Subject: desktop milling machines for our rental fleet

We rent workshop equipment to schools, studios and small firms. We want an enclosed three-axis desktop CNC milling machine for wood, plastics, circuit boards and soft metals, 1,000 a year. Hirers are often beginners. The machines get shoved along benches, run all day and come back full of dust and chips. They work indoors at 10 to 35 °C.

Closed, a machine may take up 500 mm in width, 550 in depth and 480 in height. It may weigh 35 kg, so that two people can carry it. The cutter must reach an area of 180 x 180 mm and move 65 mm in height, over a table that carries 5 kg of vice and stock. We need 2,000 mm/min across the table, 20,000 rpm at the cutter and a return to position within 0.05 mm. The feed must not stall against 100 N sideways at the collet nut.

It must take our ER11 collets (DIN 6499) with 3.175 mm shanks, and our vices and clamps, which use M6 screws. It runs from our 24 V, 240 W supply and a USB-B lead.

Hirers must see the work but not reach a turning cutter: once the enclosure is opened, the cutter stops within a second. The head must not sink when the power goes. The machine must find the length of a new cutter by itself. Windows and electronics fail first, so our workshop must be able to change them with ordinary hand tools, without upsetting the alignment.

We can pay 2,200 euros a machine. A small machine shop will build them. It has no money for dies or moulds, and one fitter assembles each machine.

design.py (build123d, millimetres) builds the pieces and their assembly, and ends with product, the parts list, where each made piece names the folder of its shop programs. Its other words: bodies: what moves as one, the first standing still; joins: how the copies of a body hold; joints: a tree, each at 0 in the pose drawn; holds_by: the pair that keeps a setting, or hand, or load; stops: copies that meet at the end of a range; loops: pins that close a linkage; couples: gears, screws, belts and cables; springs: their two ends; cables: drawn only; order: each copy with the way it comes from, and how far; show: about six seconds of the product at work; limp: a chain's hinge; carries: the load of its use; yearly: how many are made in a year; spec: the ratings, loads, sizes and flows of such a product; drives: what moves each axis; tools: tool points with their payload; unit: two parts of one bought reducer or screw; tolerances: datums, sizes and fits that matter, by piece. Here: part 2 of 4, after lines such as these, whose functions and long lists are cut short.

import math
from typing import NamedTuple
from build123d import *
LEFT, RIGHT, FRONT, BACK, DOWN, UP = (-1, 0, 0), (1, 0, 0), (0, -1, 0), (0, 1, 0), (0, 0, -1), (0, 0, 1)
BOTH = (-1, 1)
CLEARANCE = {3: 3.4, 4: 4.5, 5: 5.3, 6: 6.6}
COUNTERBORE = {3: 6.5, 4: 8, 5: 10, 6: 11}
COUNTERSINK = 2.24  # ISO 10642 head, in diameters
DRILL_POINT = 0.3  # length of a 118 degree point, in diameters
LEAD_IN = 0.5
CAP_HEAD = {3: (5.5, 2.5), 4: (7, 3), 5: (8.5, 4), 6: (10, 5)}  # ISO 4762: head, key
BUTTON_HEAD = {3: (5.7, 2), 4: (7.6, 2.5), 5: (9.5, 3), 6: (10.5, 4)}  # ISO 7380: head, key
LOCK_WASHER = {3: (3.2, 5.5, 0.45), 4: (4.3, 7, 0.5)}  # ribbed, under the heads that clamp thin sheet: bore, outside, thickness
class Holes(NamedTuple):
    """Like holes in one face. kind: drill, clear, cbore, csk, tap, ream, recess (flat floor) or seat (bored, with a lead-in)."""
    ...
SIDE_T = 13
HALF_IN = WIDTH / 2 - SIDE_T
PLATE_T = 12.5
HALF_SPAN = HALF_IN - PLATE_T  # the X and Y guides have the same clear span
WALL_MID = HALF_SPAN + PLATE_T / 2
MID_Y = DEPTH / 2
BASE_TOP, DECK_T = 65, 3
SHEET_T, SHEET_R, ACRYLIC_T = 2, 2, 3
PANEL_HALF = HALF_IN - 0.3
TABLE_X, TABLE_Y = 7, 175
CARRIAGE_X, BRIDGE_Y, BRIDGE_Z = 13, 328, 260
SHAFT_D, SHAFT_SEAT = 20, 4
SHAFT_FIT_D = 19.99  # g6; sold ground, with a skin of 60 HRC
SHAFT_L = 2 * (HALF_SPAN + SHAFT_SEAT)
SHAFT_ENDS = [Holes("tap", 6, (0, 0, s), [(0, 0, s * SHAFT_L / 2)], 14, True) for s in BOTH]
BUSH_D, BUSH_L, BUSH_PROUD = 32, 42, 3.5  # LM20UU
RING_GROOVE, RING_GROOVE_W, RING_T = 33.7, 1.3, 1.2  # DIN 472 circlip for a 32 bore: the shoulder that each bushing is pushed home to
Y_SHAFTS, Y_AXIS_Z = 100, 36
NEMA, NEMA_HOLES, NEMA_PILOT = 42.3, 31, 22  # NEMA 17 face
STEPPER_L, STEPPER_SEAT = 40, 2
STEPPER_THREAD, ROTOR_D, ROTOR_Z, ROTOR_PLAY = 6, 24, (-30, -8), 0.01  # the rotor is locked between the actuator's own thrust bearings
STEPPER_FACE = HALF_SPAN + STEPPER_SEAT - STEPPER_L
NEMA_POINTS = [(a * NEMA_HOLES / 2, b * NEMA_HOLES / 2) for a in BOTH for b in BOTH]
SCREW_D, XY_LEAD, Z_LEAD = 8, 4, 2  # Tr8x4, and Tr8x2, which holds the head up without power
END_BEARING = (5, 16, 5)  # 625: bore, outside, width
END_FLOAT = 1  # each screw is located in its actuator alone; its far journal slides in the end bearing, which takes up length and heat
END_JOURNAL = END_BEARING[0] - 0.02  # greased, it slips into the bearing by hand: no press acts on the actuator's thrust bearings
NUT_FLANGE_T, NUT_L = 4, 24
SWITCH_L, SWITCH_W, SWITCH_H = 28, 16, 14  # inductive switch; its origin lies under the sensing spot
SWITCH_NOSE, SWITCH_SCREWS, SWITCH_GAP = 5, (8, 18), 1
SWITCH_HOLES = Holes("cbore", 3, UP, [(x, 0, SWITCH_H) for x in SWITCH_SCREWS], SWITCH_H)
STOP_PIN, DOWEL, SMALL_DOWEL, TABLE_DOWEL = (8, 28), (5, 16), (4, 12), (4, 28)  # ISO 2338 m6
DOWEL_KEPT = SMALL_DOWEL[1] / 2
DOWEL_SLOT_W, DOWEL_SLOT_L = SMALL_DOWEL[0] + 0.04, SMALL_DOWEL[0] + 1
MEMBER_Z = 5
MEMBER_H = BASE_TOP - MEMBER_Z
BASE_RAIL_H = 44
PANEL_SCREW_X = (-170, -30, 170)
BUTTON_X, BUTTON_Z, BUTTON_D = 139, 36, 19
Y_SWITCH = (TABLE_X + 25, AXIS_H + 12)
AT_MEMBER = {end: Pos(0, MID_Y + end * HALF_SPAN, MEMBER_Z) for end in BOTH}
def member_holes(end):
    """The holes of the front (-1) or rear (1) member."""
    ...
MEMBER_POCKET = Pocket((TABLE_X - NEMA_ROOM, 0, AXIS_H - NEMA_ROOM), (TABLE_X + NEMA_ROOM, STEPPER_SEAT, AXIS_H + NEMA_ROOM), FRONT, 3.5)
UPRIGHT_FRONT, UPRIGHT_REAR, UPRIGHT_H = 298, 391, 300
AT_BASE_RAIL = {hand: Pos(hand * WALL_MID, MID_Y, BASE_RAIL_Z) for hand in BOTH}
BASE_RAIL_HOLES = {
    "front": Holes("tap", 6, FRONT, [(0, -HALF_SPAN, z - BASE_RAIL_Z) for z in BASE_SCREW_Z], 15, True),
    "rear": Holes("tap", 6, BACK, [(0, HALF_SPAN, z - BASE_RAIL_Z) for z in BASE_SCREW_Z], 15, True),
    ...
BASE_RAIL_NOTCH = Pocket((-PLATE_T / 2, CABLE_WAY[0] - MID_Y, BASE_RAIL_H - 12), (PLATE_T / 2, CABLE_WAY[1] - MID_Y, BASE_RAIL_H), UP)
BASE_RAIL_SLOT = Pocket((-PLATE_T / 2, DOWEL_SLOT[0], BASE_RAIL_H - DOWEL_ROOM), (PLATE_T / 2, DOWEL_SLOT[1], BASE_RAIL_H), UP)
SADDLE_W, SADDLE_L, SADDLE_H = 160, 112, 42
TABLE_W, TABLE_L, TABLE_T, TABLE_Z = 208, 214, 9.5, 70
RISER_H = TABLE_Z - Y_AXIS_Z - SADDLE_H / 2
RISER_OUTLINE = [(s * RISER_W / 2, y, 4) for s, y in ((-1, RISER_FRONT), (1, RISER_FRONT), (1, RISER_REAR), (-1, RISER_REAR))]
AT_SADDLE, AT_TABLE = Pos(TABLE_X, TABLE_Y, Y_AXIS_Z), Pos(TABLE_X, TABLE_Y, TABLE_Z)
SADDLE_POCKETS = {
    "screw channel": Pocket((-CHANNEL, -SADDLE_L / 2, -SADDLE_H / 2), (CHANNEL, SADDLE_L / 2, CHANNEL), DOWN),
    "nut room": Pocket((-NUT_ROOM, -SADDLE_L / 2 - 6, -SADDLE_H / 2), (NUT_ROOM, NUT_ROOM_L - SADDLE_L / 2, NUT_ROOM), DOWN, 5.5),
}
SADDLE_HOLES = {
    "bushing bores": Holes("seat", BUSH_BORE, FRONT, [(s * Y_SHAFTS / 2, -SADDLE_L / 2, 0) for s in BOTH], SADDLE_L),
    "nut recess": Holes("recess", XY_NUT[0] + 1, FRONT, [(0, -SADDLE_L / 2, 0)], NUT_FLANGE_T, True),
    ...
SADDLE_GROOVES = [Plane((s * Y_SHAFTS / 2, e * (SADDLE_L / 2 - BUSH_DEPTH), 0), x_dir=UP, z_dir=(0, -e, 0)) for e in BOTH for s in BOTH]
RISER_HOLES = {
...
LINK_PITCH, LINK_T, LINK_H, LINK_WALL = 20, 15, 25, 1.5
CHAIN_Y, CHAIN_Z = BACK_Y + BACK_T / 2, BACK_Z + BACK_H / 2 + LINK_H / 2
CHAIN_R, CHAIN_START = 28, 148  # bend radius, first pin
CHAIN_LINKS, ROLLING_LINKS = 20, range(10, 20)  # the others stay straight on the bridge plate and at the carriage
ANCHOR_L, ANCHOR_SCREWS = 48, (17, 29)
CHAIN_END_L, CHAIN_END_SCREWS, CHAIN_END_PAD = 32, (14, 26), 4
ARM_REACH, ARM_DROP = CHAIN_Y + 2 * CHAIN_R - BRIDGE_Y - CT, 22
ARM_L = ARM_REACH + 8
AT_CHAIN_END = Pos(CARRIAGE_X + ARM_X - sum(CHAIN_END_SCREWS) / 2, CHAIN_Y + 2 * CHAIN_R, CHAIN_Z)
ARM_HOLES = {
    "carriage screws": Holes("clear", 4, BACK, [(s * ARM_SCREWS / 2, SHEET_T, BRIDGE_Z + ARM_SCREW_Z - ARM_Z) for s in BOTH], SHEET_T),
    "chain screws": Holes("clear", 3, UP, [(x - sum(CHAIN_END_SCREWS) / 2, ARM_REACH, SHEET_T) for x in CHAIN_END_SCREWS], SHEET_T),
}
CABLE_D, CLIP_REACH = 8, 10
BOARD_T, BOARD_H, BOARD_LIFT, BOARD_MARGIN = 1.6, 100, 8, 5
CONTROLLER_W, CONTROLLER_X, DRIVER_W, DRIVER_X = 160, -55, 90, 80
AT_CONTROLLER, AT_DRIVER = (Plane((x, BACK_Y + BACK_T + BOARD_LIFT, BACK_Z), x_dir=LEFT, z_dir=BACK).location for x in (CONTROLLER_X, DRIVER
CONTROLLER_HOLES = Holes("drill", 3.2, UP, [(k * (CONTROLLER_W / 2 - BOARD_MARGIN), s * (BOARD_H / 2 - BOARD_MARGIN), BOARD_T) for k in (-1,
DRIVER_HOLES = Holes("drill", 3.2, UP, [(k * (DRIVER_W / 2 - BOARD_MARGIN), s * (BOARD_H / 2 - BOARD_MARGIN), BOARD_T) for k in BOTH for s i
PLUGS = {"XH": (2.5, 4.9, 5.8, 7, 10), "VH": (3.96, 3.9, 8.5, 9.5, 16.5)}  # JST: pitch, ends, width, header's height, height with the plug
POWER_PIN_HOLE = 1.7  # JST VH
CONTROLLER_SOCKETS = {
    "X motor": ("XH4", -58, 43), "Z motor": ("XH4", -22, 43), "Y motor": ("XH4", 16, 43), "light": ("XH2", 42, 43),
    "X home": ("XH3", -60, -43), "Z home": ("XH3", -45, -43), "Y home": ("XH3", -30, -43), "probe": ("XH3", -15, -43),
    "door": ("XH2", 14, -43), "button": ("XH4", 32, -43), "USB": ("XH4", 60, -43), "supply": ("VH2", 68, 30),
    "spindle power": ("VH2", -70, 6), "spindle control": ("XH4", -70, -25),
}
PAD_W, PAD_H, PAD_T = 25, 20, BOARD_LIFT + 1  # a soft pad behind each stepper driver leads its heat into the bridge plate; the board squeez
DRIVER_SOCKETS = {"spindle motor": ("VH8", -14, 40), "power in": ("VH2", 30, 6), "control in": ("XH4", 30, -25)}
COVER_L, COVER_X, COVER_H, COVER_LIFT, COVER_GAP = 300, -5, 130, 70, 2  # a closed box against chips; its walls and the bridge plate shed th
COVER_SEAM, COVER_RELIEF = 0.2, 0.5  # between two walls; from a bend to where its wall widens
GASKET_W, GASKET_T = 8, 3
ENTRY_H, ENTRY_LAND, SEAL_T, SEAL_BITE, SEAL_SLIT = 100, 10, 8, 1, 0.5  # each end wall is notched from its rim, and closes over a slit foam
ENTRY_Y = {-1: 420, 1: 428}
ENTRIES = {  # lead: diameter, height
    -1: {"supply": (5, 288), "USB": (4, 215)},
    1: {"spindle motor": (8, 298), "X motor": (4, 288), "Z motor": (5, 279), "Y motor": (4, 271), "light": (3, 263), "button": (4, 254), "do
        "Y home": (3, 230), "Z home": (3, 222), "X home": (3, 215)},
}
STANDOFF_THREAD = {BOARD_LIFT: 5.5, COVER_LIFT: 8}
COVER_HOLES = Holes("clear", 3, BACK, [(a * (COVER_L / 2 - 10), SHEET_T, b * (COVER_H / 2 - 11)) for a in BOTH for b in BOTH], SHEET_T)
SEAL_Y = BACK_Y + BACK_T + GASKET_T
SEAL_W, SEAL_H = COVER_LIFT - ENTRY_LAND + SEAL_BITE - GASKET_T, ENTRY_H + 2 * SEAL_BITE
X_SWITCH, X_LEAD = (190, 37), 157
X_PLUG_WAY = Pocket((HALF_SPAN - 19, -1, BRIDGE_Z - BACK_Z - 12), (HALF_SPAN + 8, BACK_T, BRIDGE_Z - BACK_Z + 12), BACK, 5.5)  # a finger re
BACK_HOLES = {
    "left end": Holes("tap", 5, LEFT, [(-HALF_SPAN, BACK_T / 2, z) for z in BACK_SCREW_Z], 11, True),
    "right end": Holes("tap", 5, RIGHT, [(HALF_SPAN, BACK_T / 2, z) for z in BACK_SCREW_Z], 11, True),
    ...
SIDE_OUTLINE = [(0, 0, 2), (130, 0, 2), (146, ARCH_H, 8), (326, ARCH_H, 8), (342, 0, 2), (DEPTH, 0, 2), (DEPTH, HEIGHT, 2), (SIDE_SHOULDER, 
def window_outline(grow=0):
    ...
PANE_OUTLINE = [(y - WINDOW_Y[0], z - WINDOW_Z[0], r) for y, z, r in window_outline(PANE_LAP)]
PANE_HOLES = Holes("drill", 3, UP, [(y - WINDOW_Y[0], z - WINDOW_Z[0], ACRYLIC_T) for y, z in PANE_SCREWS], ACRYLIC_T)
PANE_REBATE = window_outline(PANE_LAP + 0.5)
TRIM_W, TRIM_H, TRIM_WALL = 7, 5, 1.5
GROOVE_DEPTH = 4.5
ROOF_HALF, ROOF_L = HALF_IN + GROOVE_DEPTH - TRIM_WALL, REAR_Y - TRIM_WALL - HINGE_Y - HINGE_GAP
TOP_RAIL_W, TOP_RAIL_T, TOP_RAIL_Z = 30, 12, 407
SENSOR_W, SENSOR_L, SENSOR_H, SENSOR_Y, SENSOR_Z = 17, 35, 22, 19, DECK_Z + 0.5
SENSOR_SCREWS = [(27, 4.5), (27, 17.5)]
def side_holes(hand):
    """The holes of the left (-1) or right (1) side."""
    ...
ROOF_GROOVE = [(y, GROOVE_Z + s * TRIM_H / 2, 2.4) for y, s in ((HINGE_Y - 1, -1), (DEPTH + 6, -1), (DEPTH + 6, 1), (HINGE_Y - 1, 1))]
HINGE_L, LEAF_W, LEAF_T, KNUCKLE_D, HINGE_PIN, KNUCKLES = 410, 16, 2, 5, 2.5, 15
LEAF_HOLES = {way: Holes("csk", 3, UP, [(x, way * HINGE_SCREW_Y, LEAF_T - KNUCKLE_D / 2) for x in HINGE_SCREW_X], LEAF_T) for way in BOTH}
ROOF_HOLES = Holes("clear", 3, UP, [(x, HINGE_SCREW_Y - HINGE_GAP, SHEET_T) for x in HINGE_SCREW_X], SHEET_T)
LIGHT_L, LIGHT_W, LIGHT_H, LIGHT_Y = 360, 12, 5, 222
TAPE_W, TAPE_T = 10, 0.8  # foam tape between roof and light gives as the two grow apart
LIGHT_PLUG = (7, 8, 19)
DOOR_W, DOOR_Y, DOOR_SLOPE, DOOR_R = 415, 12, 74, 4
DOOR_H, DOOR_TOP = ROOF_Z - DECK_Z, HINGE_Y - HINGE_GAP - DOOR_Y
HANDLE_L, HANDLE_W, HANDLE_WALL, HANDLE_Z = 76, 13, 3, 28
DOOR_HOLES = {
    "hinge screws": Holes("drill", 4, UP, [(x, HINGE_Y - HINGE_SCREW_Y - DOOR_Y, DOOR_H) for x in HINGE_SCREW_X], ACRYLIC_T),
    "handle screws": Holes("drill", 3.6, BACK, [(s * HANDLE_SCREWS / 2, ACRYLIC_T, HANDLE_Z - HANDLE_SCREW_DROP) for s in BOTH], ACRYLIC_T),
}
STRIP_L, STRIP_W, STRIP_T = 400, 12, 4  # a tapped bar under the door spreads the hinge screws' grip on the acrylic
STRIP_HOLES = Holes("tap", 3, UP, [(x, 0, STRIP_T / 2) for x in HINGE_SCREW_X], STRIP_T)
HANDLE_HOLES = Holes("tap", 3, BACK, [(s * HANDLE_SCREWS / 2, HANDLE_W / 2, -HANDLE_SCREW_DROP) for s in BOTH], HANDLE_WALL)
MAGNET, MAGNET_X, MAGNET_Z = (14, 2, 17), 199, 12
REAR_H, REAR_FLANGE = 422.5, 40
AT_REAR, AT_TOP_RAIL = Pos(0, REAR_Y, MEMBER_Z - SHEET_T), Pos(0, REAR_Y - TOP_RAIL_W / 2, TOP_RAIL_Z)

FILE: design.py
INLET_X, POWER_Z, USB_Z, POWER_D, USB_WINDOW, USB_SCREWS = -180, 285, 222, 16, (14, 13), 29
REAR_HOLES = {
    "rail screws": Holes("clear", 3, BACK, [(x, SHEET_T, TOP_RAIL_Z - MEMBER_Z + SHEET_T) for x in PANEL_SCREW_X], SHEET_T),
    "foot screws": Holes("drill", 3.8, DOWN, [(x, MID_Y + WALL_MID - REAR_Y, 0) for x in PANEL_SCREW_X], SHEET_T),
    "power inlet": Holes("drill", POWER_D + 0.3, BACK, [(INLET_X, SHEET_T, POWER_Z)], SHEET_T),
    "USB screws": Holes("clear", 3, BACK, [(INLET_X + s * USB_SCREWS / 2, SHEET_T, USB_Z) for s in BOTH], SHEET_T),
}
TOP_RAIL_HOLES = {
    "left": Holes("tap", 5, LEFT, [(-HALF_IN, 0, 0)], 14, True),
    "right": Holes("tap", 5, RIGHT, [(HALF_IN, 0, 0)], 14, True),
    "panel": Holes("tap", 3, BACK, [(x, TOP_RAIL_W / 2, 0) for x in PANEL_SCREW_X], 8, True),
}


# ================================================================ features
def outline(corners):
    """A sketch through corners (x, y) or (x, y, radius)."""
    with BuildSketch() as shape:
        Polygon(*[c[:2] for c in corners], align=None)
        for x, y, *radius in corners:
            if radius and radius[0]:
                fillet(shape.vertices().sort_by_distance((x, y, 0))[0], radius[0])
    return shape.sketch


def prism(corners, plane, amount, mode=Mode.ADD):
    extrude(plane * outline(corners), amount=amount, dir=plane.z_dir, mode=mode)


def turned(profile, mode=Mode.ADD):
    """Revolves corners (radius, z) about Z."""
    revolve(Plane.XZ * outline(profile), Axis.Z, mode=mode)


def brick(low, high, mode=Mode.ADD):
    with Locations(tuple((a + b) / 2 for a, b in zip(low, high))):
        Box(*(abs(b - a) for a, b in zip(low, high)), mode=mode)


def rod(d, z0, z1, mode=Mode.ADD):
    with Locations((0, 0, (z0 + z1) / 2)):
        Cylinder(d / 2, abs(z1 - z0), mode=mode)


def hexagon(flats, z0, z1, mode=Mode.ADD):
    r = flats / math.sqrt(3)
    prism([(r * math.cos(k * math.pi / 3), r * math.sin(k * math.pi / 3)) for k in range(6)], Plane.XY.offset(z0), z1 - z0, mode)


def ring_section(bore, outside, z0, z1, edge=0.3):
    a, b = bore / 2, outside / 2
    return [(a + edge, z0), (b - edge, z0), (b, z0 + edge), (b, z1 - edge), (b - edge, z1), (a + edge, z1), (a, z1 - edge), (a, z0 + edge)]


def hole_section(holes):
    """Corners (radius, z) of one hole, its mouth at z = 0."""
    r, full, size = holes.drill / 2, holes.drill_depth, holes.size
    mouth = [(r, 0)]
    if holes.kind in ("tap", "ream"):
        mouth, r = ([(size / 2, 0), (size / 2, -holes.depth), (r, -holes.depth)], r) if holes.blind else ([(size / 2, 0)], size / 2)
    elif holes.kind == "cbore":
        mouth = [(COUNTERBORE[size] / 2, 0), (COUNTERBORE[size] / 2, -holes.sink), (r, -holes.sink)]
    elif holes.kind == "csk":
        mouth = [(COUNTERSINK * size / 2, 0), (r, r - COUNTERSINK * size / 2)]
    elif holes.kind == "seat":
        mouth = [(r + LEAD_IN, 0), (r, -LEAD_IN)]
    floor = [(r, LEAD_IN - full), (r + LEAD_IN, -full)] if holes.kind == "seat" and not holes.blind else [(r, -full)]
    point = DRILL_POINT * holes.drill if holes.blind and holes.kind not in ("seat", "recess") else 0
    return [(0, 0), *mouth, *floor, (0, -full - point)]


def drill(*groups):
    for holes in groups:
        with BuildPart() as tool:
            turned(hole_section(holes))
        with Locations(*[Plane(p, z_dir=holes.out) for p in holes.points]):
            add(tool.part, mode=Mode.SUBTRACT)


def mill(*pockets):
    for pocket in pockets:
        with BuildPart() as room:
            brick(pocket.low, pocket.high)
            if pocket.radius:
                fillet(room.edges().filter_by(Axis((0, 0, 0), pocket.out)), pocket.radius)
        add(room.part, mode=Mode.SUBTRACT)


def dowel_slot(slot):
    with BuildSketch(slot.plane) as mouth:
        SlotOverall(DOWEL_SLOT_L, DOWEL_SLOT_W)
    extrude(mouth.sketch, amount=-slot.depth, mode=Mode.SUBTRACT)


def ring_grooves(planes):
    with Locations(*planes):
        rod(RING_GROOVE, 0, RING_GROOVE_W, Mode.SUBTRACT)


# ================================================================ base and table
def member(end):
    with BuildPart() as part:
        brick((-HALF_IN, 0, 0), (HALF_IN, end * PLATE_T, MEMBER_H))
        if end > 0:
            mill(MEMBER_POCKET)
        drill(*member_holes(end).values())
    return part.part


def make_front_member():
    return member(-1)


def make_rear_member():
    return member(1)


def make_base_rail():
    with BuildPart() as part:
        brick((-PLATE_T / 2, -HALF_SPAN, 0), (PLATE_T / 2, HALF_SPAN, BASE_RAIL_H))
        mill(BASE_RAIL_NOTCH, BASE_RAIL_SLOT)
        drill(*BASE_RAIL_HOLES.values())
    return part.part


def make_guide_shaft():
    with BuildPart() as part:
        Cylinder(SHAFT_FIT_D / 2, SHAFT_L)
        chamfer(part.edges().filter_by(GeomType.CIRCLE), LEAD_IN)
        drill(*SHAFT_ENDS)
    return part.part


def make_saddle():
    with BuildPart() as part:
        Box(SADDLE_W, SADDLE_L, SADDLE_H)
        mill(*SADDLE_POCKETS.values())
        drill(*SADDLE_HOLES.values())
        ring_grooves(SADDLE_GROOVES)
    return part.part


def make_riser():
    with BuildPart() as part:
        prism(RISER_OUTLINE, Plane.XY, RISER_H)
        drill(*RISER_HOLES.values())
    return part.part


def make_table():
    with BuildPart() as part:
        prism(TABLE_OUTLINE, Plane.XY, TABLE_T)
        drill(*TABLE_HOLES.values())
    return part.part


def make_deck():
    with BuildPart() as part:
        prism(DECK_OUTLINE, Plane.XY, DECK_T)
        for slot in DECK_SLOTS:
            prism(slot, Plane.XY, DECK_T, Mode.SUBTRACT)
        drill(DECK_SCREWS, DECK_PROBE, DECK_LEAD)
    return part.part


def make_fascia():
    with BuildPart() as part:
        prism([(0, 0), (FASCIA_LEG, 0), (FASCIA_LEG, FASCIA_T), (FASCIA_T, FASCIA_T), (FASCIA_T, FASCIA_H), (0, FASCIA_H)], Plane.YZ.offset(-PANEL_HALF), 2 * PANEL_HALF)
        drill(*FASCIA_HOLES.values())
    return part.part


def make_probe_housing():
    with BuildPart() as part:
        prism(PROBE_OUTLINE, Plane.XZ.offset(-PROBE_BACK), PROBE_BACK - PROBE_FRONT)
        mill(PROBE_THROAT)
        drill(*PROBE_HOLES.values())
    return part.part


def make_probe_pin():
    with BuildPart() as part:
        turned([(0, -PROBE_TAIL), *PROBE_PIN, (0, PIN_TOP)])
        turned([(CLIP_GROOVE / 2, -CLIP_T), (PROBE_STEM, -CLIP_T), (PROBE_STEM, 0.05), (CLIP_GROOVE / 2, 0.05)], Mode.SUBTRACT)
    return part.part


def tube(bore, outside, length):
    with BuildPart() as part:
        rod(outside, 0, length)
        rod(bore, 0, length, Mode.SUBTRACT)
    return part.part


def make_probe_spring():
    wire, outside, _ = PROBE_SPRING
    return tube(outside - 2 * wire, outside, PROBE_SHOULDER - PROBE_FLOOR)


# ================================================================ bridge, carriage and slide
def upright(hand):
    with BuildPart() as part:
        brick((0, UPRIGHT_FRONT - BRIDGE_Y, 0), (hand * PLATE_T, UPRIGHT_REAR - BRIDGE_Y, UPRIGHT_H))
        if hand > 0:
            mill(UPRIGHT_POCKET)
        drill(*upright_holes(hand).values())
    return part.part


def make_left_upright():
    return upright(-1)


def make_right_upright():
    return upright(1)


def make_bridge_plate():
    with BuildPart() as part:
        brick((-HALF_SPAN, 0, -BACK_H / 2), (HALF_SPAN, BACK_T, BACK_H / 2))
        mill(X_PLUG_WAY)
        drill(*BACK_HOLES.values())
    return part.part


def make_carriage():
    with BuildPart() as part:
        brick((-CW, -CT - RAIL_SHOULDER, CARRIAGE_LOW), (CW, CT, CARRIAGE_TOP))
        mill(*CARRIAGE_POCKETS.values())
        drill(*CARRIAGE_HOLES.values())
        ring_grooves(CARRIAGE_GROOVES)
    return part.part


def make_top_plate():
    with BuildPart() as part:
        prism(TOP_OUTLINE, Plane.XY, TOP_T)
        drill(*TOP_HOLES.values())
        dowel_slot(TOP_SLOT)
    return part.part


def make_foot_plate():
    with BuildPart() as part:
        prism(FOOT_OUTLINE, Plane.XY, -FOOT_T)
        drill(*FOOT_HOLES.values())
        dowel_slot(FOOT_SLOT)
    return part.part


def make_slide():
    with BuildPart() as part:
        brick((-CW, -SLIDE_T, SLIDE_LOW), (CW, 0, SLIDE_TOP))
        brick((BOSS_LEFT, -SLIDE_T - BOSS_T, SLIDE_LOW), (BOSS_RIGHT, -SLIDE_T, BOSS_TOP))
        drill(*SLIDE_HOLES.values())
        dowel_slot(SLIDE_SLOT)
    return part.part


def make_nut_block():
    with BuildPart() as part:
        brick((-NUT_BLOCK_W / 2, 0, -NUT_BLOCK_H / 2), (NUT_BLOCK_W / 2, NUT_BLOCK_D, NUT_BLOCK_H / 2))
        drill(*NUT_BLOCK_HOLES.values())
    return part.part


def make_chain_arm():
    with BuildPart() as part:
        prism([(0, -ARM_DROP), (SHEET_T, -ARM_DROP), (SHEET_T, 0, SHEET_R), (ARM_L, 0), (ARM_L, SHEET_T), (0, SHEET_T, SHEET_R + SHEET_T)], Plane.YZ.offset(-ARM_W / 2), ARM_W)
        drill(*ARM_HOLES.values())
    return part.part


# ================================================================ spindle
def make_spindle_block():
    with BuildPart() as part:
        brick((-BLOCK_W / 2, -BLOCK_D / 2, 0), (BLOCK_W / 2, BLOCK_D / 2, BLOCK_H))
        drill(*BLOCK_HOLES.values())
        dowel_slot(BLOCK_SLOT)
        rod(RETAINER_THREAD, 0, BLOCK_THREAD_L, Mode.SUBTRACT)
    return part.part


def make_spindle_shaft():
    r, relief = NOSE_THREAD / 2, NOSE_Z + NOSE_THREAD_L
    with BuildPart() as part:
        turned([(0, NOSE_Z), (r - 0.6, NOSE_Z), (r, NOSE_Z + 0.6), (r, relief), (r - 0.6, relief), (r - 0.6, relief + NOSE_RELIEF), (COLLAR_D / 2, relief + NOSE_RELIEF), *SHAFT_TAIL, (0, SHAFT_TOP)])
        drill(Holes("drill", ER_THROAT, DOWN, [(0, 0, NOSE_Z)], ER_DEPTH, True))
        turned([(0, NOSE_Z), (ER_MOUTH / 2, NOSE_Z), (ER_THROAT / 2, NOSE_Z + ER_TAPER_L), (0, NOSE_Z + ER_TAPER_L)], Mode.SUBTRACT)
        for s in BOTH:
            brick((-COLLAR_D, s * FLATS_AF / 2, FLATS_Z[0]), (COLLAR_D, s * COLLAR_D, FLATS_Z[1]), Mode.SUBTRACT)
        brick((-PULLEY_SEAT, -PULLEY_SEAT, PULLEY_Z + SET_SCREW_Z - 3), (PULLEY_SEAT, SET_FLAT - PULLEY_SEAT / 2, PULLEY_Z + SET_SCREW_Z + 3), Mode.SUBTRACT)
    return part.part


def sleeve(bore, outside, length):
    with BuildPart() as part:
        turned(ring_section(bore, outside, 0, length))
    return part.part


def make_inner_spacer():
    return sleeve(*INNER_SPACER, SPACER_L)


def make_outer_spacer():
    return sleeve(*OUTER_SPACER, SPACER_L)


def make_bearing_retainer():
    r, top = RETAINER_THREAD / 2, BEARING_Z[0]
    with BuildPart() as part:
        turned([(RETAINER_BORE / 2, 0), (r, 0), (r, RETAINER_THREAD_L - 0.7), (r - 0.7, RETAINER_THREAD_L), (RETAINER_NOSE / 2, RETAINER_THREAD_L), (RETAINER_NOSE / 2, top),
                (RETAINER_RELIEF / 2, top), (RETAINER_RELIEF / 2, top - 1), (RETAINER_BORE / 2, top - 1)])
        drill(RETAINER_PINS)
    return part.part


def pulley_screw(track, hub, bore):
    return Holes("tap", 3, FRONT, [(0, -hub / 2, SET_SCREW_Z)], hub / 2 - 1)


def pulley(track, hub, bore):
    with BuildPart() as part:
        rod(hub, 0, PULLEY_HUB)
        rod(track + 2 * PULLEY_RIM, PULLEY_HUB, PULLEY_H)
        with BuildSketch(Plane.XZ):
            with BuildLine():
                foot, low, high = track / 2 - CROWN, TRACK_Z - TRACK_W / 2, TRACK_Z + TRACK_W / 2
                crown = ThreePointArc((foot, TRACK_Z - CROWN_W / 2), (track / 2, TRACK_Z), (foot, TRACK_Z + CROWN_W / 2))
                Polyline(crown @ 1, (foot, high), (track, high), (track, low), (foot, low), crown @ 0)
            make_face()
        revolve(axis=Axis.Z, mode=Mode.SUBTRACT)
        rod(bore, 0, PULLEY_H, Mode.SUBTRACT)
        drill(pulley_screw(track, hub, bore))
    return part.part


def make_motor_pulley():
    return pulley(*BIG_PULLEY)


def make_spindle_pulley():
    top, room = SLINGER_Z + SLINGER_T, BLOCK_LIP_D / 2
    with BuildPart() as part:
        add(pulley(*SMALL_PULLEY))
        turned([(PULLEY_SEAT / 2, 0), (room, 0), (room, SLINGER_Z), (SLINGER_D / 2, SLINGER_Z), (SLINGER_D / 2, top), (PULLEY_SEAT / 2, top)])
    return part.part


def make_motor_bracket():
    inner = BRACKET_BACK - SHEET_T
    with BuildPart() as part:
        prism([(BRACKET_FRONT, -SHEET_T), (inner, -SHEET_T, SHEET_R), (inner, -BRACKET_DROP), (BRACKET_BACK, -BRACKET_DROP), (BRACKET_BACK, 0, SHEET_R + SHEET_T), (BRACKET_FRONT, 0)],
              Plane.YZ.offset(BRACKET_LEFT), BRACKET_RIGHT - BRACKET_LEFT)
        fillet(part.edges().filter_by(Axis.Z).group_by(Axis.Y)[0], BRACKET_R)
        brick((BRACKET_STEP[0], inner, -BRACKET_DROP), (BRACKET_RIGHT, BRACKET_BACK, -BRACKET_STEP[1]), Mode.SUBTRACT)
        with BuildSketch():
            SlotCenterToCenter(TENSION, MOTOR_PILOT + 0.5)
            with Locations(*MOTOR_POINTS):
                SlotCenterToCenter(TENSION, CLEARANCE[4])
        extrude(amount=-SHEET_T, mode=Mode.SUBTRACT)
        drill(Holes("clear", 4, FRONT, [(x - MOTOR_X, inner, z - MOTOR_Z) for x, z in BRACKET_SCREWS], SHEET_T))
    return part.part


# ================================================================ boards and enclosure
def socket_pins(kind, u, v):
    ways = int(kind[2])
    return [(u + PLUGS[kind[:2]][0] * (k - (ways - 1) / 2), v) for k in range(ways)]


def board(width, holes, sockets):
    with BuildPart() as part:
        brick((-width / 2, -BOARD_H / 2, 0), (width / 2, BOARD_H / 2, BOARD_T))
        drill(holes, Holes("drill", POWER_PIN_HOLE, UP, [(*pin, BOARD_T) for socket in sockets.values() if socket[0][:2] == "VH" for pin in socket_pins(*socket)], BOARD_T))
    return part.part


def make_controller_board():
    return board(CONTROLLER_W, CONTROLLER_HOLES, CONTROLLER_SOCKETS)


def make_spindle_board():
    return board(DRIVER_W, DRIVER_HOLES, DRIVER_SOCKETS)


def make_board_cover():
    """A tray of four bent walls; the long ones lap the ends."""
    edge, bend, wide = COVER_GAP - COVER_LIFT, SHEET_R + SHEET_T, -SHEET_R - COVER_RELIEF

    def channel(outer):
        inner = outer - SHEET_T
        return [(edge, -outer), (SHEET_T, -outer, bend), (SHEET_T, outer, bend), (edge, outer), (edge, inner), (0, inner, SHEET_R), (0, -inner, SHEET_R), (edge, -inner)]

    with BuildPart() as part:
        prism(channel(COVER_H / 2), Plane.YZ.offset(bend - COVER_L / 2), COVER_L - 2 * bend)
        prism([(x, y) + tuple(r) for y, x, *r in channel(COVER_L / 2)], Plane.XY.offset(bend - COVER_H / 2), COVER_H - 2 * bend)
        for s in BOTH:
            brick((-COVER_L / 2, edge, s * (COVER_H / 2 - SHEET_T)), (COVER_L / 2, wide, s * COVER_H / 2))
            brick((s * (COVER_L / 2 - SHEET_T), edge, SHEET_T + COVER_SEAM - COVER_H / 2), (s * COVER_L / 2, wide, COVER_H / 2 - SHEET_T - COVER_SEAM))
        brick((-COVER_L, edge, -ENTRY_H / 2), (COVER_L, -ENTRY_LAND, ENTRY_H / 2), Mode.SUBTRACT)
        drill(COVER_HOLES)
    return part.part


def seal_holes(hand):
    """Middle and diameter of each lead's hole in the left (-1) or right (1) seal."""
    return [(ENTRY_Y[hand] - SEAL_Y, z - BACK_Z, d) for d, z in ENTRIES[hand].values()]


def seal(hand):
    with BuildPart() as part:
        brick((0, -SEAL_H / 2, 0), (SEAL_W, SEAL_H / 2, SEAL_T))
        for u, v, d in seal_holes(hand):
            drill(Holes("drill", d, UP, [(u, v, SEAL_T)], SEAL_T))
            brick((u, v - SEAL_SLIT / 2, 0), (SEAL_W, v + SEAL_SLIT / 2, SEAL_T), Mode.SUBTRACT)
    return part.part


def make_left_seal():
    return seal(-1)


def make_right_seal():
    return seal(1)


def side(hand):
    with BuildPart() as part:
        prism(SIDE_OUTLINE, Plane.YZ, hand * SIDE_T)
        prism(window_outline(), Plane.YZ, hand * SIDE_T, Mode.SUBTRACT)
        prism(PANE_REBATE, Plane.YZ, hand * ACRYLIC_T, Mode.SUBTRACT)
        prism(ROOF_GROOVE, Plane.YZ, hand * GROOVE_DEPTH, Mode.SUBTRACT)
        drill(*side_holes(hand).values())
    return part.part


def make_left_side():
    return side(-1)


def make_right_side():
    return side(1)

def make_window():
    with BuildPart() as part:
        prism(PANE_OUTLINE, Plane.XY, ACRYLIC_T)
        drill(PANE_HOLES)
    return part.part


def make_roof():
    with BuildPart() as part:
        brick((-ROOF_HALF, 0, 0), (ROOF_HALF, ROOF_L, SHEET_T))
        drill(ROOF_HOLES)
    return part.part


def make_top_rail():
    with BuildPart() as part:
        Box(2 * HALF_IN, TOP_RAIL_W, TOP_RAIL_T)
        drill(*TOP_RAIL_HOLES.values())
    return part.part


def make_rear_panel():
    with BuildPart() as part:
        prism([(-REAR_FLANGE, 0), (SHEET_T, 0, SHEET_R + SHEET_T), (SHEET_T, REAR_H), (0, REAR_H), (0, SHEET_T, SHEET_R), (-REAR_FLANGE, SHEET_T)], Plane.YZ.offset(-PANEL_HALF), 2 * PANEL_HALF)
        with BuildSketch(Plane.XZ):
            with Locations((INLET_X, USB_Z)):
                RectangleRounded(*USB_WINDOW, 1)
        extrude(amount=-SHEET_T, mode=Mode.SUBTRACT)
        drill(*REAR_HOLES.values())
    return part.part


def make_door():
    t, shift = ACRYLIC_T, ACRYLIC_T * math.tan(math.radians(22.5))
    with BuildPart() as part:
        prism([(0, 0), (t, 0), (t, DOOR_H - DOOR_SLOPE - shift, DOOR_R), (DOOR_SLOPE + shift, DOOR_H - t, DOOR_R), (DOOR_TOP, DOOR_H - t), (DOOR_TOP, DOOR_H),
               (DOOR_SLOPE, DOOR_H, DOOR_R + t), (0, DOOR_H - DOOR_SLOPE, DOOR_R + t)], Plane.YZ.offset(-DOOR_W / 2), DOOR_W)
        drill(*DOOR_HOLES.values())
    return part.part


def make_hinge_strip():
    with BuildPart() as part:
        Box(STRIP_L, STRIP_W, STRIP_T)
        drill(STRIP_HOLES)
    return part.part


def make_handle():
    with BuildPart() as part:
        brick((-HANDLE_L / 2, -HANDLE_W / 2, -HANDLE_W), (HANDLE_L / 2, HANDLE_W / 2, 0))
        brick((-HANDLE_L / 2, HANDLE_WALL - HANDLE_W / 2, -HANDLE_W), (HANDLE_L / 2, HANDLE_W / 2 - HANDLE_WALL, -HANDLE_WALL), Mode.SUBTRACT)
        drill(HANDLE_HOLES)
    return part.part


# ================================================================ bought units
def make_stepper(rear_mounted):
    """Face at z = 0, lead screw toward +z, socket toward +y. X and Y are screwed down through their corners, Z by its face."""
    half = NEMA / 2
    with BuildPart() as part:
        for z0, z1, corner in ((-STEPPER_L, ROTOR_Z[0], 4), (*ROTOR_Z, 6), (ROTOR_Z[1], 0, 4)):
            c = half - corner
            prism([(c, -half), (half, -c), (half, c), (c, half), (-c, half), (-half, c), (-half, -c), (-c, -half)], Plane.XY.offset(z0), z1 - z0)
        rod(NEMA_PILOT, 0, 2)
        brick((-8, half, -35), (8, half + 6, -25))
        rod(SCREW_D + 0.06, ROTOR_Z[1], 2, Mode.SUBTRACT)
        rod(ROTOR_D + 0.4, ROTOR_Z[0] - ROTOR_PLAY / 2, ROTOR_Z[1] + ROTOR_PLAY / 2, Mode.SUBTRACT)
        with Locations(*NEMA_POINTS):
            if rear_mounted:
                rod(3.2, -STEPPER_L, 0, Mode.SUBTRACT)
                rod(6, -3, 0, Mode.SUBTRACT)
            else:
                rod(3, -STEPPER_THREAD, 0, Mode.SUBTRACT)
    return part.part


def make_lead_screw(reach):
    """The actuator's rotor and its shaft, rolled as the screw, with a journal in the end bearing at reach."""
    r, journal, shoulder, end = SCREW_D / 2, END_JOURNAL / 2, reach - END_FLOAT, reach + END_BEARING[2]
    with BuildPart() as part:
        turned([(0, ROTOR_Z[1]), (r, ROTOR_Z[1]), (r, shoulder - 0.4), (r - 0.4, shoulder), (journal, shoulder), (journal, end - 0.4), (journal - 0.4, end), (0, end)])
        rod(ROTOR_D, *ROTOR_Z)
    return part.part


def make_drive_nut(flange, screws, collar):
    """Flange above z = 0; below it the slit fingers that the sprung collar closes on the screw."""
    with BuildPart() as part:
        rod(flange, 0, NUT_FLANGE_T)
        rod(collar - 2, -NUT_L, 0)
        rod(collar, -NUT_L, 2 - NUT_L)
        rod(SCREW_D + 0.06, -NUT_L, NUT_FLANGE_T, Mode.SUBTRACT)
        brick((-collar, -0.4, -NUT_L), (collar, 0.4, -4), Mode.SUBTRACT)
        drill(Holes("clear", 3, UP, [(s * screws / 2, 0, NUT_FLANGE_T) for s in BOTH], NUT_FLANGE_T))
    return part.part


def make_ball_bushing():
    with BuildPart() as part:
        turned(ring_section(SHAFT_D + 0.02, BUSH_D, -BUSH_L, 0, LEAD_IN))
        for z in (-BUSH_L, -1):
            rod(27, z, z + 1, Mode.SUBTRACT)
    return part.part


def make_circlip():
    with BuildPart() as part:
        rod(RING_GROOVE, 0, RING_T)
        rod(28, 0, RING_T, Mode.SUBTRACT)
        with PolarLocations(13.4, 2, -18, 72):
            rod(4.6, 0, RING_T)
            rod(2.5, 0, RING_T, Mode.SUBTRACT)
        brick((0, -1.5, 0), (RING_GROOVE, 1.5, RING_T), Mode.SUBTRACT)
    return part.part


def make_profile_rail():
    half = [(RAIL_W / 2, 0), (RAIL_W / 2, -4), (5.5, -6), (5.5, -9), (RAIL_W / 2, -11), (RAIL_W / 2, -13.5), (6, -RAIL_H)]
    with BuildPart() as part:
        prism(half + [(-x, y) for x, y in reversed(half)], Plane.XY, RAIL_L)
        drill(RAIL_HOLES)
    return part.part


def make_runner():
    half = [(7.53, -4), (5.53, -6.02), (5.53, -8.98), (7.53, -10.98), (7.53, -13.52), (5.6, -RAIL_H - 0.45)]
    with BuildPart() as part:
        brick((-RUNNER_W / 2, -RUNNER_H, -20), (RUNNER_W / 2, -4.3, 20))
        brick((0.5 - RUNNER_W / 2, 4 - RUNNER_H, -RUNNER_L / 2), (RUNNER_W / 2 - 0.5, -4.3, RUNNER_L / 2))
        prism(half + [(-x, y) for x, y in reversed(half)], Plane.XY.offset(-RUNNER_L / 2), RUNNER_L, Mode.SUBTRACT)
        drill(Holes("recess", 4, FRONT, [(a, -RUNNER_H, b) for a, b in RUNNER_POINTS], RUNNER_THREAD, True))
    return part.part


def make_bearing(bore, outside, width, shoulder, gap=0.6):
    """Inner and outer ring."""
    return tube(bore, shoulder, width), sleeve(shoulder + gap, outside, width)


def make_motor_flange():
    with BuildPart() as part:
        with BuildSketch():
            RectangleRounded(MOTOR_FLANGE, MOTOR_FLANGE, 5)
        extrude(amount=MOTOR_FLANGE_T)
        rod(MOTOR_D, 0, MOTOR_STACK[0])
        rod(MOTOR_PILOT, -1.6, 0)
        rod(MOTOR_SHAFT + 0.04, -1.6, MOTOR_STACK[0], Mode.SUBTRACT)
        drill(Holes("clear", 4, UP, [(x, y, MOTOR_FLANGE_T) for x, y in MOTOR_POINTS], MOTOR_FLANGE_T))
        for angle in (-125, -114):
            way = Vector(1, 0, 0).rotate(Axis.Z, angle)
            drill(Holes("recess", 3, tuple(way), [way * MOTOR_D / 2 + (0, 0, 7)], 4, True))
    return part.part


def make_motor_stator():
    return tube(MOTOR_MAGNET + 1, MOTOR_D - 1, MOTOR_STACK[1] - MOTOR_STACK[0])


def make_motor_cap():
    height = MOTOR_L - MOTOR_STACK[1]
    with BuildPart() as part:
        rod(MOTOR_D, 0, height)
        chamfer(part.edges().sort_by(Axis.Z)[-1], 1)
        rod(30, height - 0.6, height, Mode.SUBTRACT)
        with PolarLocations(23, 4, 45):
            rod(5, height, height + 1.6)
    return part.part


def make_motor_rotor():
    with BuildPart() as part:
        rod(MOTOR_SHAFT - SLIP, -MOTOR_SHAFT_L, MOTOR_STACK[1] - 0.05)
        rod(MOTOR_MAGNET, MOTOR_STACK[0] + 0.5, MOTOR_STACK[1] - 0.5)
        brick((-MOTOR_SHAFT, -MOTOR_SHAFT, -MOTOR_SHAFT_L), (MOTOR_SHAFT, SET_FLAT - MOTOR_SHAFT / 2, -10), Mode.SUBTRACT)
    return part.part


def make_belt():
    """Round the small pulley at the origin and the large one on +x."""
    small, big = SMALL_PULLEY[0] / 2, BIG_PULLEY[0] / 2
    lean = (big - small) / BELT_SPAN.length
    nx, ny = -lean, math.sqrt(1 - lean**2)
    with BuildPart() as part:
        for grow, mode in ((BELT_T, Mode.ADD), (0, Mode.SUBTRACT)):
            a, b, far = small + grow, big + grow, BELT_SPAN.length
            with BuildSketch():
                with BuildLine():
                    near_arc = ThreePointArc((a * nx, a * ny), (-a, 0), (a * nx, -a * ny))
                    far_arc = ThreePointArc((far + b * nx, -b * ny), (far + b, 0), (far + b * nx, b * ny))
                    Line(near_arc @ 1, far_arc @ 0)
                    Line(far_arc @ 1, near_arc @ 0)
                make_face()
            extrude(amount=BELT_W / 2, both=True, mode=mode)
    return part.part


def make_collet():
    """ER11 for 3.175 shanks; z = 0 is the spindle's face."""
    slope, end = math.tan(math.radians(ER_ANGLE)), 18 - COLLET_PROUD
    with BuildPart() as part:
        turned([(3.175 / 2, -COLLET_PROUD), (4.3, -COLLET_PROUD), (5.75, -3.8), (4.75, -3.8), (4.75, -1.8), (ER_MOUTH / 2 + 1.8 * slope, -1.8), (ER_MOUTH / 2 - end * slope, end), (3.175 / 2, end)])
        with PolarLocations(0, 3):
            brick((-7, -0.15, -COLLET_PROUD), (7, 0.15, end - 3), Mode.SUBTRACT)
    return part.part


def make_collet_nut():
    with BuildPart() as part:
        hexagon(17, -COLLET_PROUD, 1)
        rod(19, 1, 5.7)
        turned([(0, -COLLET_PROUD), (8.2, -COLLET_PROUD), (9.5, -5), (9.5, 5.2), (9, 5.7), (0, 5.7)], Mode.INTERSECT)
        turned([(0, -COLLET_PROUD), (4.3, -COLLET_PROUD), (5.75, -3.8), (5.9, -3.8), (5.9, -1.5), (NOSE_THREAD / 2, -1.5), (NOSE_THREAD / 2, 5.7), (0, 5.7)], Mode.SUBTRACT)
    return part.part


def make_lock_nut():
    with BuildPart() as part:
        turned([(JOURNAL_R, 0), (6.75, 0), (9, 1.3), (9, LOCK_NUT_H), (JOURNAL_R, LOCK_NUT_H)])
        with PolarLocations(9, 4):
            Box(4, 3, 3 * LOCK_NUT_H, mode=Mode.SUBTRACT)
    return part.part


def make_proximity_switch():
    with BuildPart() as part:
        brick((-SWITCH_NOSE, -SWITCH_W / 2, 0), (SWITCH_L - SWITCH_NOSE, SWITCH_W / 2, SWITCH_H))
        fillet(part.edges().filter_by(Axis.Z), 1.5)
        drill(SWITCH_HOLES)
    return part.part


def make_probe_switch():
    """It senses upward, on its axis at the origin."""
    with BuildPart() as part:
        brick((-PROBE_SWITCH_W / 2, -PROBE_SWITCH_W / 2, 0), (PROBE_SWITCH_W / 2, PROBE_BACK, PROBE_SWITCH_W))
        drill(Holes("tap", 3, DOWN, [(0, y, 0) for y in PROBE_SWITCH_SCREWS], PROBE_SWITCH_W))
    return part.part


def make_gasket():
    with BuildPart() as part:
        with BuildSketch(Plane.XZ):
            Rectangle(COVER_L - SHEET_T + GASKET_W, COVER_H - SHEET_T + GASKET_W)
            Rectangle(COVER_L - SHEET_T - GASKET_W, COVER_H - SHEET_T - GASKET_W, mode=Mode.SUBTRACT)
        extrude(amount=-GASKET_T)
    return part.part


def make_thermal_pad():
    with BuildPart() as part:
        brick((-PAD_W / 2, -PAD_H / 2, 0), (PAD_W / 2, PAD_H / 2, PAD_T))
    return part.part


def make_door_switch():
    with BuildPart() as part:
        brick((-SENSOR_W, 0, 0), (0, SENSOR_L, SENSOR_H))
        fillet(part.edges().filter_by(Axis.Y), 1)
        brick((-SENSOR_W, 4, 3), (0.4 - SENSOR_W, 21, SENSOR_H - 3), Mode.SUBTRACT)
        drill(Holes("drill", 2.5, LEFT, [(-SENSOR_W, y, z) for y, z in SENSOR_SCREWS], SENSOR_W))
    return part.part


def make_door_magnet():
    with BuildPart() as part:
        Box(*MAGNET)
    return part.part


def make_power_button():
    """Panel face at z = 0."""
    with BuildPart() as part:
        turned([(0, -30), (8, -30), (8, -18), (BUTTON_D / 2, -18), (BUTTON_D / 2, 0), (11, 0), (11, 0.8), (9.5, 2), (8, 2), (8, 0), (5.5, 0), (5.5, 2), (0, 2)])
    return part.part


def make_power_inlet():
    with BuildPart() as part:
        turned([(0, -12), (POWER_D / 2, -12), (POWER_D / 2, 0), (9.5, 0), (9.5, 1.5), (7.5, 1.5), (7.5, 4), (6.3, 4), (6.3, -5), (0, -5)])
        with GridLocations(6, 0, 2, 1):
            rod(2.5, -5, 2)
    return part.part


def make_usb_socket():
    with BuildPart() as part:
        with BuildSketch():
            SlotCenterToCenter(USB_SCREWS, 10)
        extrude(amount=-8)
        brick((-9, -8, -20), (9, 8, 0))
        prism([(-4.2, -3.9), (4.2, -3.9), (4.2, 2.4), (2.7, 3.9), (-2.7, 3.9), (-4.2, 2.4)], Plane.XY, -9, Mode.SUBTRACT)  # USB type B
        brick((-2.8, -1.6, -9), (2.8, 1.6, -1))
        with GridLocations(USB_SCREWS, 0, 2, 1):
            rod(3, -8, 0, Mode.SUBTRACT)
    return part.part


def make_connector(kind):
    """A keyed header with its plug in place."""
    pitch, ends, width, header, mated = PLUGS[kind[:2]]
    half = (pitch * (int(kind[2]) - 1) + ends) / 2
    with BuildPart() as part:
        brick((-half, -width / 2, 0), (half, width / 2, header))
        brick((0.7 - half, 0.8 - width / 2, header), (half - 0.7, width / 2 - 0.8, mated))
        brick((-1, -width / 2, header), (1, 0, mated - 1))
    return part.part


def make_standoff(length):
    with BuildPart() as part:
        hexagon(5.5, 0, length)
        rod(3, -5, 0)
        rod(3, length - STANDOFF_THREAD[length], length, Mode.SUBTRACT)
    return part.part


def chain_cheeks(x, way, inner):
    """The two cheeks of a chain joint at x, reaching along way: the inner ones carry the pins."""
    top = LINK_H / 2
    for s in BOTH:
        z0, z1 = (s * (top - 2 * LINK_WALL), s * (top - LINK_WALL)) if inner else (s * (top - LINK_WALL), s * top)
        brick((x, -LINK_T / 2, z0), (x + way * 12, LINK_T / 2, z1))
        with Locations((x, 0, 0)):
            rod(LINK_T, z0, z1)
            rod(5, s * (top - LINK_WALL), s * top, Mode.ADD if inner else Mode.SUBTRACT)


def make_chain_link():
    with BuildPart() as part:
        chain_cheeks(0, 1, True)
        chain_cheeks(LINK_PITCH, -1, False)
        for s in BOTH:
            brick((6, s * LINK_T / 2, 2 * LINK_WALL - LINK_H / 2), (12, s * (LINK_T / 2 - 2), LINK_H / 2 - 2 * LINK_WALL))
        room = LINK_H / 2 - 2 * LINK_WALL - 0.2
        brick((0.15, -LINK_T / 2, -room), (LINK_PITCH - 0.15, LINK_WALL - LINK_T / 2, room))
    return part.part


def make_chain_anchor():
    """The fixed end: open at the back, where the cables leave for the boards."""
    floor = 2 * LINK_WALL - LINK_H / 2
    with BuildPart() as part:
        chain_cheeks(0, 1, True)
        brick((8, -LINK_T / 2, -LINK_H / 2), (ANCHOR_L, LINK_T / 2, floor))
        brick((8, -LINK_T / 2, floor), (ANCHOR_L, 2 - LINK_T / 2, LINK_H / 2))
        brick((ANCHOR_L - 3, -LINK_T / 2, floor), (ANCHOR_L, LINK_T / 2, LINK_H / 2))
        drill(Holes("csk", 3, UP, [(x, 0, floor) for x in ANCHOR_SCREWS], 2 * LINK_WALL))
    return part.part


def make_chain_end():
    room, top = LINK_H / 2 - 2 * LINK_WALL, LINK_H / 2 + CHAIN_END_PAD
    with BuildPart() as part:
        chain_cheeks(0, 1, False)
        brick((8, -LINK_T / 2, -LINK_H / 2), (CHAIN_END_L, LINK_T / 2, top))
        brick((8, 2 - LINK_T / 2, -room), (CHAIN_END_L, LINK_T / 2 - 2, room), Mode.SUBTRACT)
        drill(Holes("tap", 3, UP, [(x, 0, top) for x in CHAIN_END_SCREWS], top - room))
    return part.part


def make_cable_clip():
    """A P-clip: screw at the origin, cable along y."""
    with BuildPart() as part:
        with BuildSketch(Plane.XZ):
            with Locations((CLIP_REACH, CABLE_D / 2 + 1)):
                Circle(CABLE_D / 2 + 1)
            with Locations((-4, 0)):
                Rectangle(CLIP_REACH + 4, 2, align=Align.MIN)
            with Locations((CLIP_REACH, CABLE_D / 2 + 1)):
                Circle(CABLE_D / 2, mode=Mode.SUBTRACT)
        extrude(amount=4, both=True)
        rod(CLEARANCE[3], 0, 2, Mode.SUBTRACT)
    return part.part


def make_hinge_leaf(way):
    """A leaf of the continuous hinge, toward the roof (1, with the pin) or the door (-1)."""
    step, r = HINGE_L / KNUCKLES, KNUCKLE_D / 2
    with BuildPart() as part:
        brick((-HINGE_L / 2, 0, -r), (HINGE_L / 2, way * LEAF_W, LEAF_T - r))
        Cylinder(r, HINGE_L, rotation=(0, 90, 0))
        with GridLocations(2 * step, 0, KNUCKLES // 2 + (way < 0), 1):
            Box(step + 0.2, KNUCKLE_D + 2.4, 2 * KNUCKLE_D, mode=Mode.SUBTRACT)
        Cylinder(HINGE_PIN / 2 + 0.04 * (way < 0), HINGE_L, rotation=(0, 90, 0), mode=Mode.ADD if way > 0 else Mode.SUBTRACT)
        drill(LEAF_HOLES[way])
    return part.part


def make_edge_trim(length):
    """A U-section along x; the sheet's edge lies at y = 0, the sheet toward -y."""
    with BuildPart() as part:
        brick((-length / 2, TRIM_WALL - TRIM_W, -TRIM_H / 2), (length / 2, TRIM_WALL, TRIM_H / 2))
        brick((-length / 2, -TRIM_W, -SHEET_T / 2), (length / 2, 0, SHEET_T / 2), Mode.SUBTRACT)
    return part.part


def make_light_strip():
    with BuildPart() as part:
        prism([(-LIGHT_W / 2, 0), (-LIGHT_W / 2, -LIGHT_H, 3), (LIGHT_W / 2, -LIGHT_H, 3), (LIGHT_W / 2, 0)], Plane.YZ.offset(-LIGHT_L / 2), LIGHT_L)
    return part.part


def make_light_tape():
    with BuildPart() as part:
        Box(LIGHT_L, TAPE_W, TAPE_T)
    return part.part


def make_lead_clip():
    with BuildPart() as part:
        Box(7, 12, LIGHT_H)
        Cylinder(1.6, 12, rotation=(90, 0, 0), mode=Mode.SUBTRACT)
        brick((-1, -6, -LIGHT_H), (1, 6, 0), Mode.SUBTRACT)
    return part.part


def make_light_plug():
    with BuildPart() as part:
        Box(*LIGHT_PLUG)
        brick((-LIGHT_PLUG[0] / 2 - 1.5, -1.5, -5), (0, 1.5, 5))
    return part.part


# ================================================================ fasteners
def shank(d, length):
    return [(0, -length), (0.38 * d, -length), (d / 2, 0.12 * d - length)]


def make_cap_screw(d, length):
    head, key = CAP_HEAD[d]
    with BuildPart() as part:
        turned([*shank(d, length), (d / 2, 0), (head / 2, 0), (head / 2, 0.9 * d), (0.45 * head, d), (0, d)])
        hexagon(key, 0.45 * d, d, Mode.SUBTRACT)
    return part.part


def make_button_screw(d, length):
    (head, key), high = BUTTON_HEAD[d], 0.55 * d
    with BuildPart() as part:
        with BuildSketch(Plane.XZ):
            with BuildLine():
                Polyline((0.22 * head, high), (0, high), *shank(d, length), (d / 2, 0), (head / 2, 0), (head / 2, 0.15 * high))
                RadiusArc((head / 2, 0.15 * high), (0.22 * head, high), -0.6 * head)
            make_face()
        revolve(axis=Axis.Z)
        hexagon(key, 0.4 * high, high, Mode.SUBTRACT)
    return part.part


def make_sunk_screw(d, length):
    head = COUNTERSINK * d
    with BuildPart() as part:
        turned([*shank(d, length), (d / 2, (d - head) / 2), (head / 2, 0), (0, 0)])
        hexagon(BUTTON_HEAD[d][1], -0.44 * d, 0, Mode.SUBTRACT)
    return part.part


def make_set_screw(d, length):
    with BuildPart() as part:
        turned([*shank(d, length), (d / 2, 0), (0, 0)])
        hexagon(d / 2, -1.5, 0, Mode.SUBTRACT)
    return part.part


def make_tapping_screw(d, length):
    with BuildPart() as part:
        turned([(0, -length), (0.1 * d, -length), (d / 2, 0.8 * d - length), (d / 2, 0), (0.95 * d, 0), (0.95 * d, 0.48 * d), (0.63 * d, 0.83 * d), (0, 0.83 * d)])
        with PolarLocations(0, 2, angular_range=180):
            brick((-d / 2, -0.25, 0.4 * d), (d / 2, 0.25, d), Mode.SUBTRACT)
    return part.part


def make_nut(d, flats, height):
    edge = 0.06 * flats if height > flats / 4 else 0.5
    with BuildPart() as part:
        hexagon(flats, 0, height)
        turned([(d / 2, 0), (0.49 * flats, 0), (0.58 * flats, edge), (0.58 * flats, height - edge), (0.49 * flats, height), (d / 2, height)], Mode.INTERSECT)
    return part.part


def make_insert_nut(d, flats, height, overall):
    with BuildPart() as part:
        add(make_nut(d, flats, height))
        turned([(d / 2, height), (0.47 * flats, height), (0.4 * flats, overall), (d / 2, overall)])
    return part.part


def make_lock_washer(size):
    return tube(*LOCK_WASHER[size])


def make_dowel(d, length):
    with BuildPart() as part:
        rod(d, 0, length)
        chamfer(part.edges().filter_by(GeomType.CIRCLE), d / 10)
    return part.part


def make_e_clip():
    with BuildPart() as part:
        rod(7, 0, CLIP_T)
        rod(CLIP_GROOVE, 0, CLIP_T, Mode.SUBTRACT)
        brick((0, -1.35, 0), (4, 1.35, CLIP_T), Mode.SUBTRACT)
    return part.part


# ================================================================ places
def facing(point, z, x):
    return Plane(point, x_dir=x, z_dir=z).location


AT_X_STEPPER = facing((STEPPER_FACE, BRIDGE_Y + X_SCREW_BACK, BRIDGE_Z), LEFT, UP)
AT_Y_STEPPER = facing((TABLE_X, MID_Y + STEPPER_FACE, Y_AXIS_Z), FRONT, LEFT)
AT_Z_STEPPER = AT_TOP * facing((0, Z_SCREW_Y, TOP_T), DOWN, BACK)
XY_SCREW_L = STEPPER_FACE + HALF_SPAN
AT_END_BEARINGS = [AT_X_STEPPER * Pos(0, 0, XY_SCREW_L), AT_Y_STEPPER * Pos(0, 0, XY_SCREW_L), AT_Z_STEPPER * Pos(0, 0, Z_SCREW_L)]
AT_XY_NUTS = [AT_CARRIAGE * facing((NUT_FLANGE_T - CW, X_SCREW_BACK, 0), LEFT, UP), AT_SADDLE * facing((0, NUT_FLANGE_T - SADDLE_L / 2, 0), FRONT, RIGHT)]
AT_Z_NUT = AT_NUT_BLOCK * Pos(0, RUNNER_H / 2, NUT_BLOCK_H / 2)
AT_SWITCHES = [
    AT_BACK * facing((X_SWITCH[0], 0, X_SWITCH[1]), FRONT, LEFT),
    AT_MEMBER[-1] * facing((Y_SWITCH[0], 0, Y_SWITCH[1]), BACK, DOWN),
    AT_TOP * facing((*Z_SWITCH, 0), DOWN, RIGHT),
]
AT_PROBE_SWITCH = AT_PROBE * Pos(0, 0, PROBE_SHELF)
AT_BUTTON = facing((BUTTON_X, FASCIA_Y, BUTTON_Z), FRONT, RIGHT)
AT_SENSOR = Pos(HALF_IN, SENSOR_Y, SENSOR_Z)
AT_INLET, AT_USB = AT_REAR * facing((INLET_X, SHEET_T, POWER_Z), BACK, LEFT), AT_REAR * facing((INLET_X, 0, USB_Z), BACK, LEFT)
AT_CLIPS = [AT_TOP * Pos(*TOP_CLIP, TOP_T), AT_SLIDE * facing((SLIDE_CLIP[0], -SLIDE_T, SLIDE_CLIP[1]), FRONT, RIGHT) * Rot(0, 0, -130)]
AT_CLIPS += [AT_BASE_RAIL[1] * facing(point, LEFT, DOWN) for point in BASE_RAIL_HOLES["clips"].points]
AT_BRACKET_WASHERS = SLIDE_HOLES["bracket"].seats(AT_SLIDE, SHEET_T)
AT_REAR_WASHERS = REAR_HOLES["rail screws"].seats(AT_REAR) + REAR_HOLES["foot screws"].seats(AT_REAR)
SOCKETS = {name: (kind, place * Pos(u, v, BOARD_T)) for place, table in ((AT_CONTROLLER, CONTROLLER_SOCKETS), (AT_DRIVER, DRIVER_SOCKETS)) for name, (kind, u, v) in table.items()}
BELT_SPAN = (AT_BIG_PULLEY * Pos(0, 0, -PULLEY_Z)).position - AT_SPINDLE.position


def halve(too_small, low, high):
    """The value at which a test that holds at low stops holding."""
    for _ in range(30):
        middle = (low + high) / 2
        low, high = (middle, high) if too_small(middle) else (low, middle)
    return low


def chain_pins(travel):
    """The chain's pins as x + iy, from the anchor round the bend to the carriage, with X at travel."""
    def track(s, bend):
        beyond, angle = s - (CHAIN_START - bend), min(max(s - (CHAIN_START - bend), 0) / CHAIN_R, math.pi)
        return complex(bend - CHAIN_R * math.sin(angle) + abs(beyond - CHAIN_R * angle), CHAIN_Y + CHAIN_R * (1 - math.cos(angle)))

    def laid(bend):
        steps = [0]
        for _ in range(CHAIN_LINKS):
            last = track(steps[-1], bend)
            steps.append(halve(lambda s: abs(track(s, bend) - last) < LINK_PITCH, steps[-1] + LINK_PITCH, steps[-1] + 1.1 * LINK_PITCH))
        return [track(s, bend) for s in steps]

    return laid(halve(lambda bend: laid(bend)[-1].real < AT_CHAIN_END.position.X + travel, -CHAIN_START, CHAIN_START))


def chain_turns(travel):
    """How far each link is turned against the one before, clockwise from above."""
    pins = chain_pins(travel)
    headings = [0] + [math.degrees(math.atan2(abs((b - a).imag), (a - b).real)) for a, b in zip(pins, pins[1:])]
    return [b - a for a, b in zip(headings, headings[1:])]


CHAIN_PINS, CHAIN_TURNS = [(p.real, p.imag, CHAIN_Z) for p in chain_pins(0)], chain_turns(0)
AT_LINKS = [Pos(CHAIN_PINS[k]) * Rot(0, 0, -sum(CHAIN_TURNS[:k])) for k in range(1, CHAIN_LINKS + 1)]


def sockets(kind):
    return [place for k, place in SOCKETS.values() if k == kind]


def on_washers(size, places):
    return [place * Pos(0, 0, LOCK_WASHER[size][2]) for place in places]


def copies(piece, places):
    return [place * piece for place in places]


if __name__ == "__main__":
    shaft, bushing, pane, link = make_guide_shaft(), make_ball_bushing(), make_window(), make_chain_link()
    end_inner, end_outer = make_bearing(*END_BEARING, 8.5)
    spindle_inner, spindle_outer = make_bearing(*SPINDLE_BEARING, 15)
    m3x10, m4x12, m4x16 = make_cap_screw(3, 10), make_cap_screw(4, 12), make_cap_screw(4, 16)
    button_m3, button_m4, sunk_m3, sunk_m6 = make_button_screw(3, 8), make_button_screw(4, 10), make_sunk_screw(3, 10), make_sunk_screw(6, 20)
    dowel, small_dowel, stop_pin = make_dowel(*DOWEL), make_dowel(*SMALL_DOWEL), make_dowel(*STOP_PIN)
    washer_m3, washer_m4 = make_lock_washer(3), make_lock_washer(4)
    flip = Rot(180, 0, 0)

    assembly = Compound(children=[
        AT_MEMBER[1] * make_rear_member(),  # Rear member-1
        AT_MEMBER[-1] * make_front_member(),  # Front member-1
        *copies(make_base_rail(), AT_BASE_RAIL.values()),  # Base rail
        *copies(small_dowel, [p for hand in BOTH for end in ("front dowel", "rear dowel") for p in BASE_RAIL_HOLES[end].seats(AT_BASE_RAIL[hand], -DOWEL_KEPT)]),  # Base dowel
        *copies(make_cap_screw(6, 25), [p for end in BOTH for p in member_holes(end)["rail screws"].seats(AT_MEMBER[end])]),  # Base screw
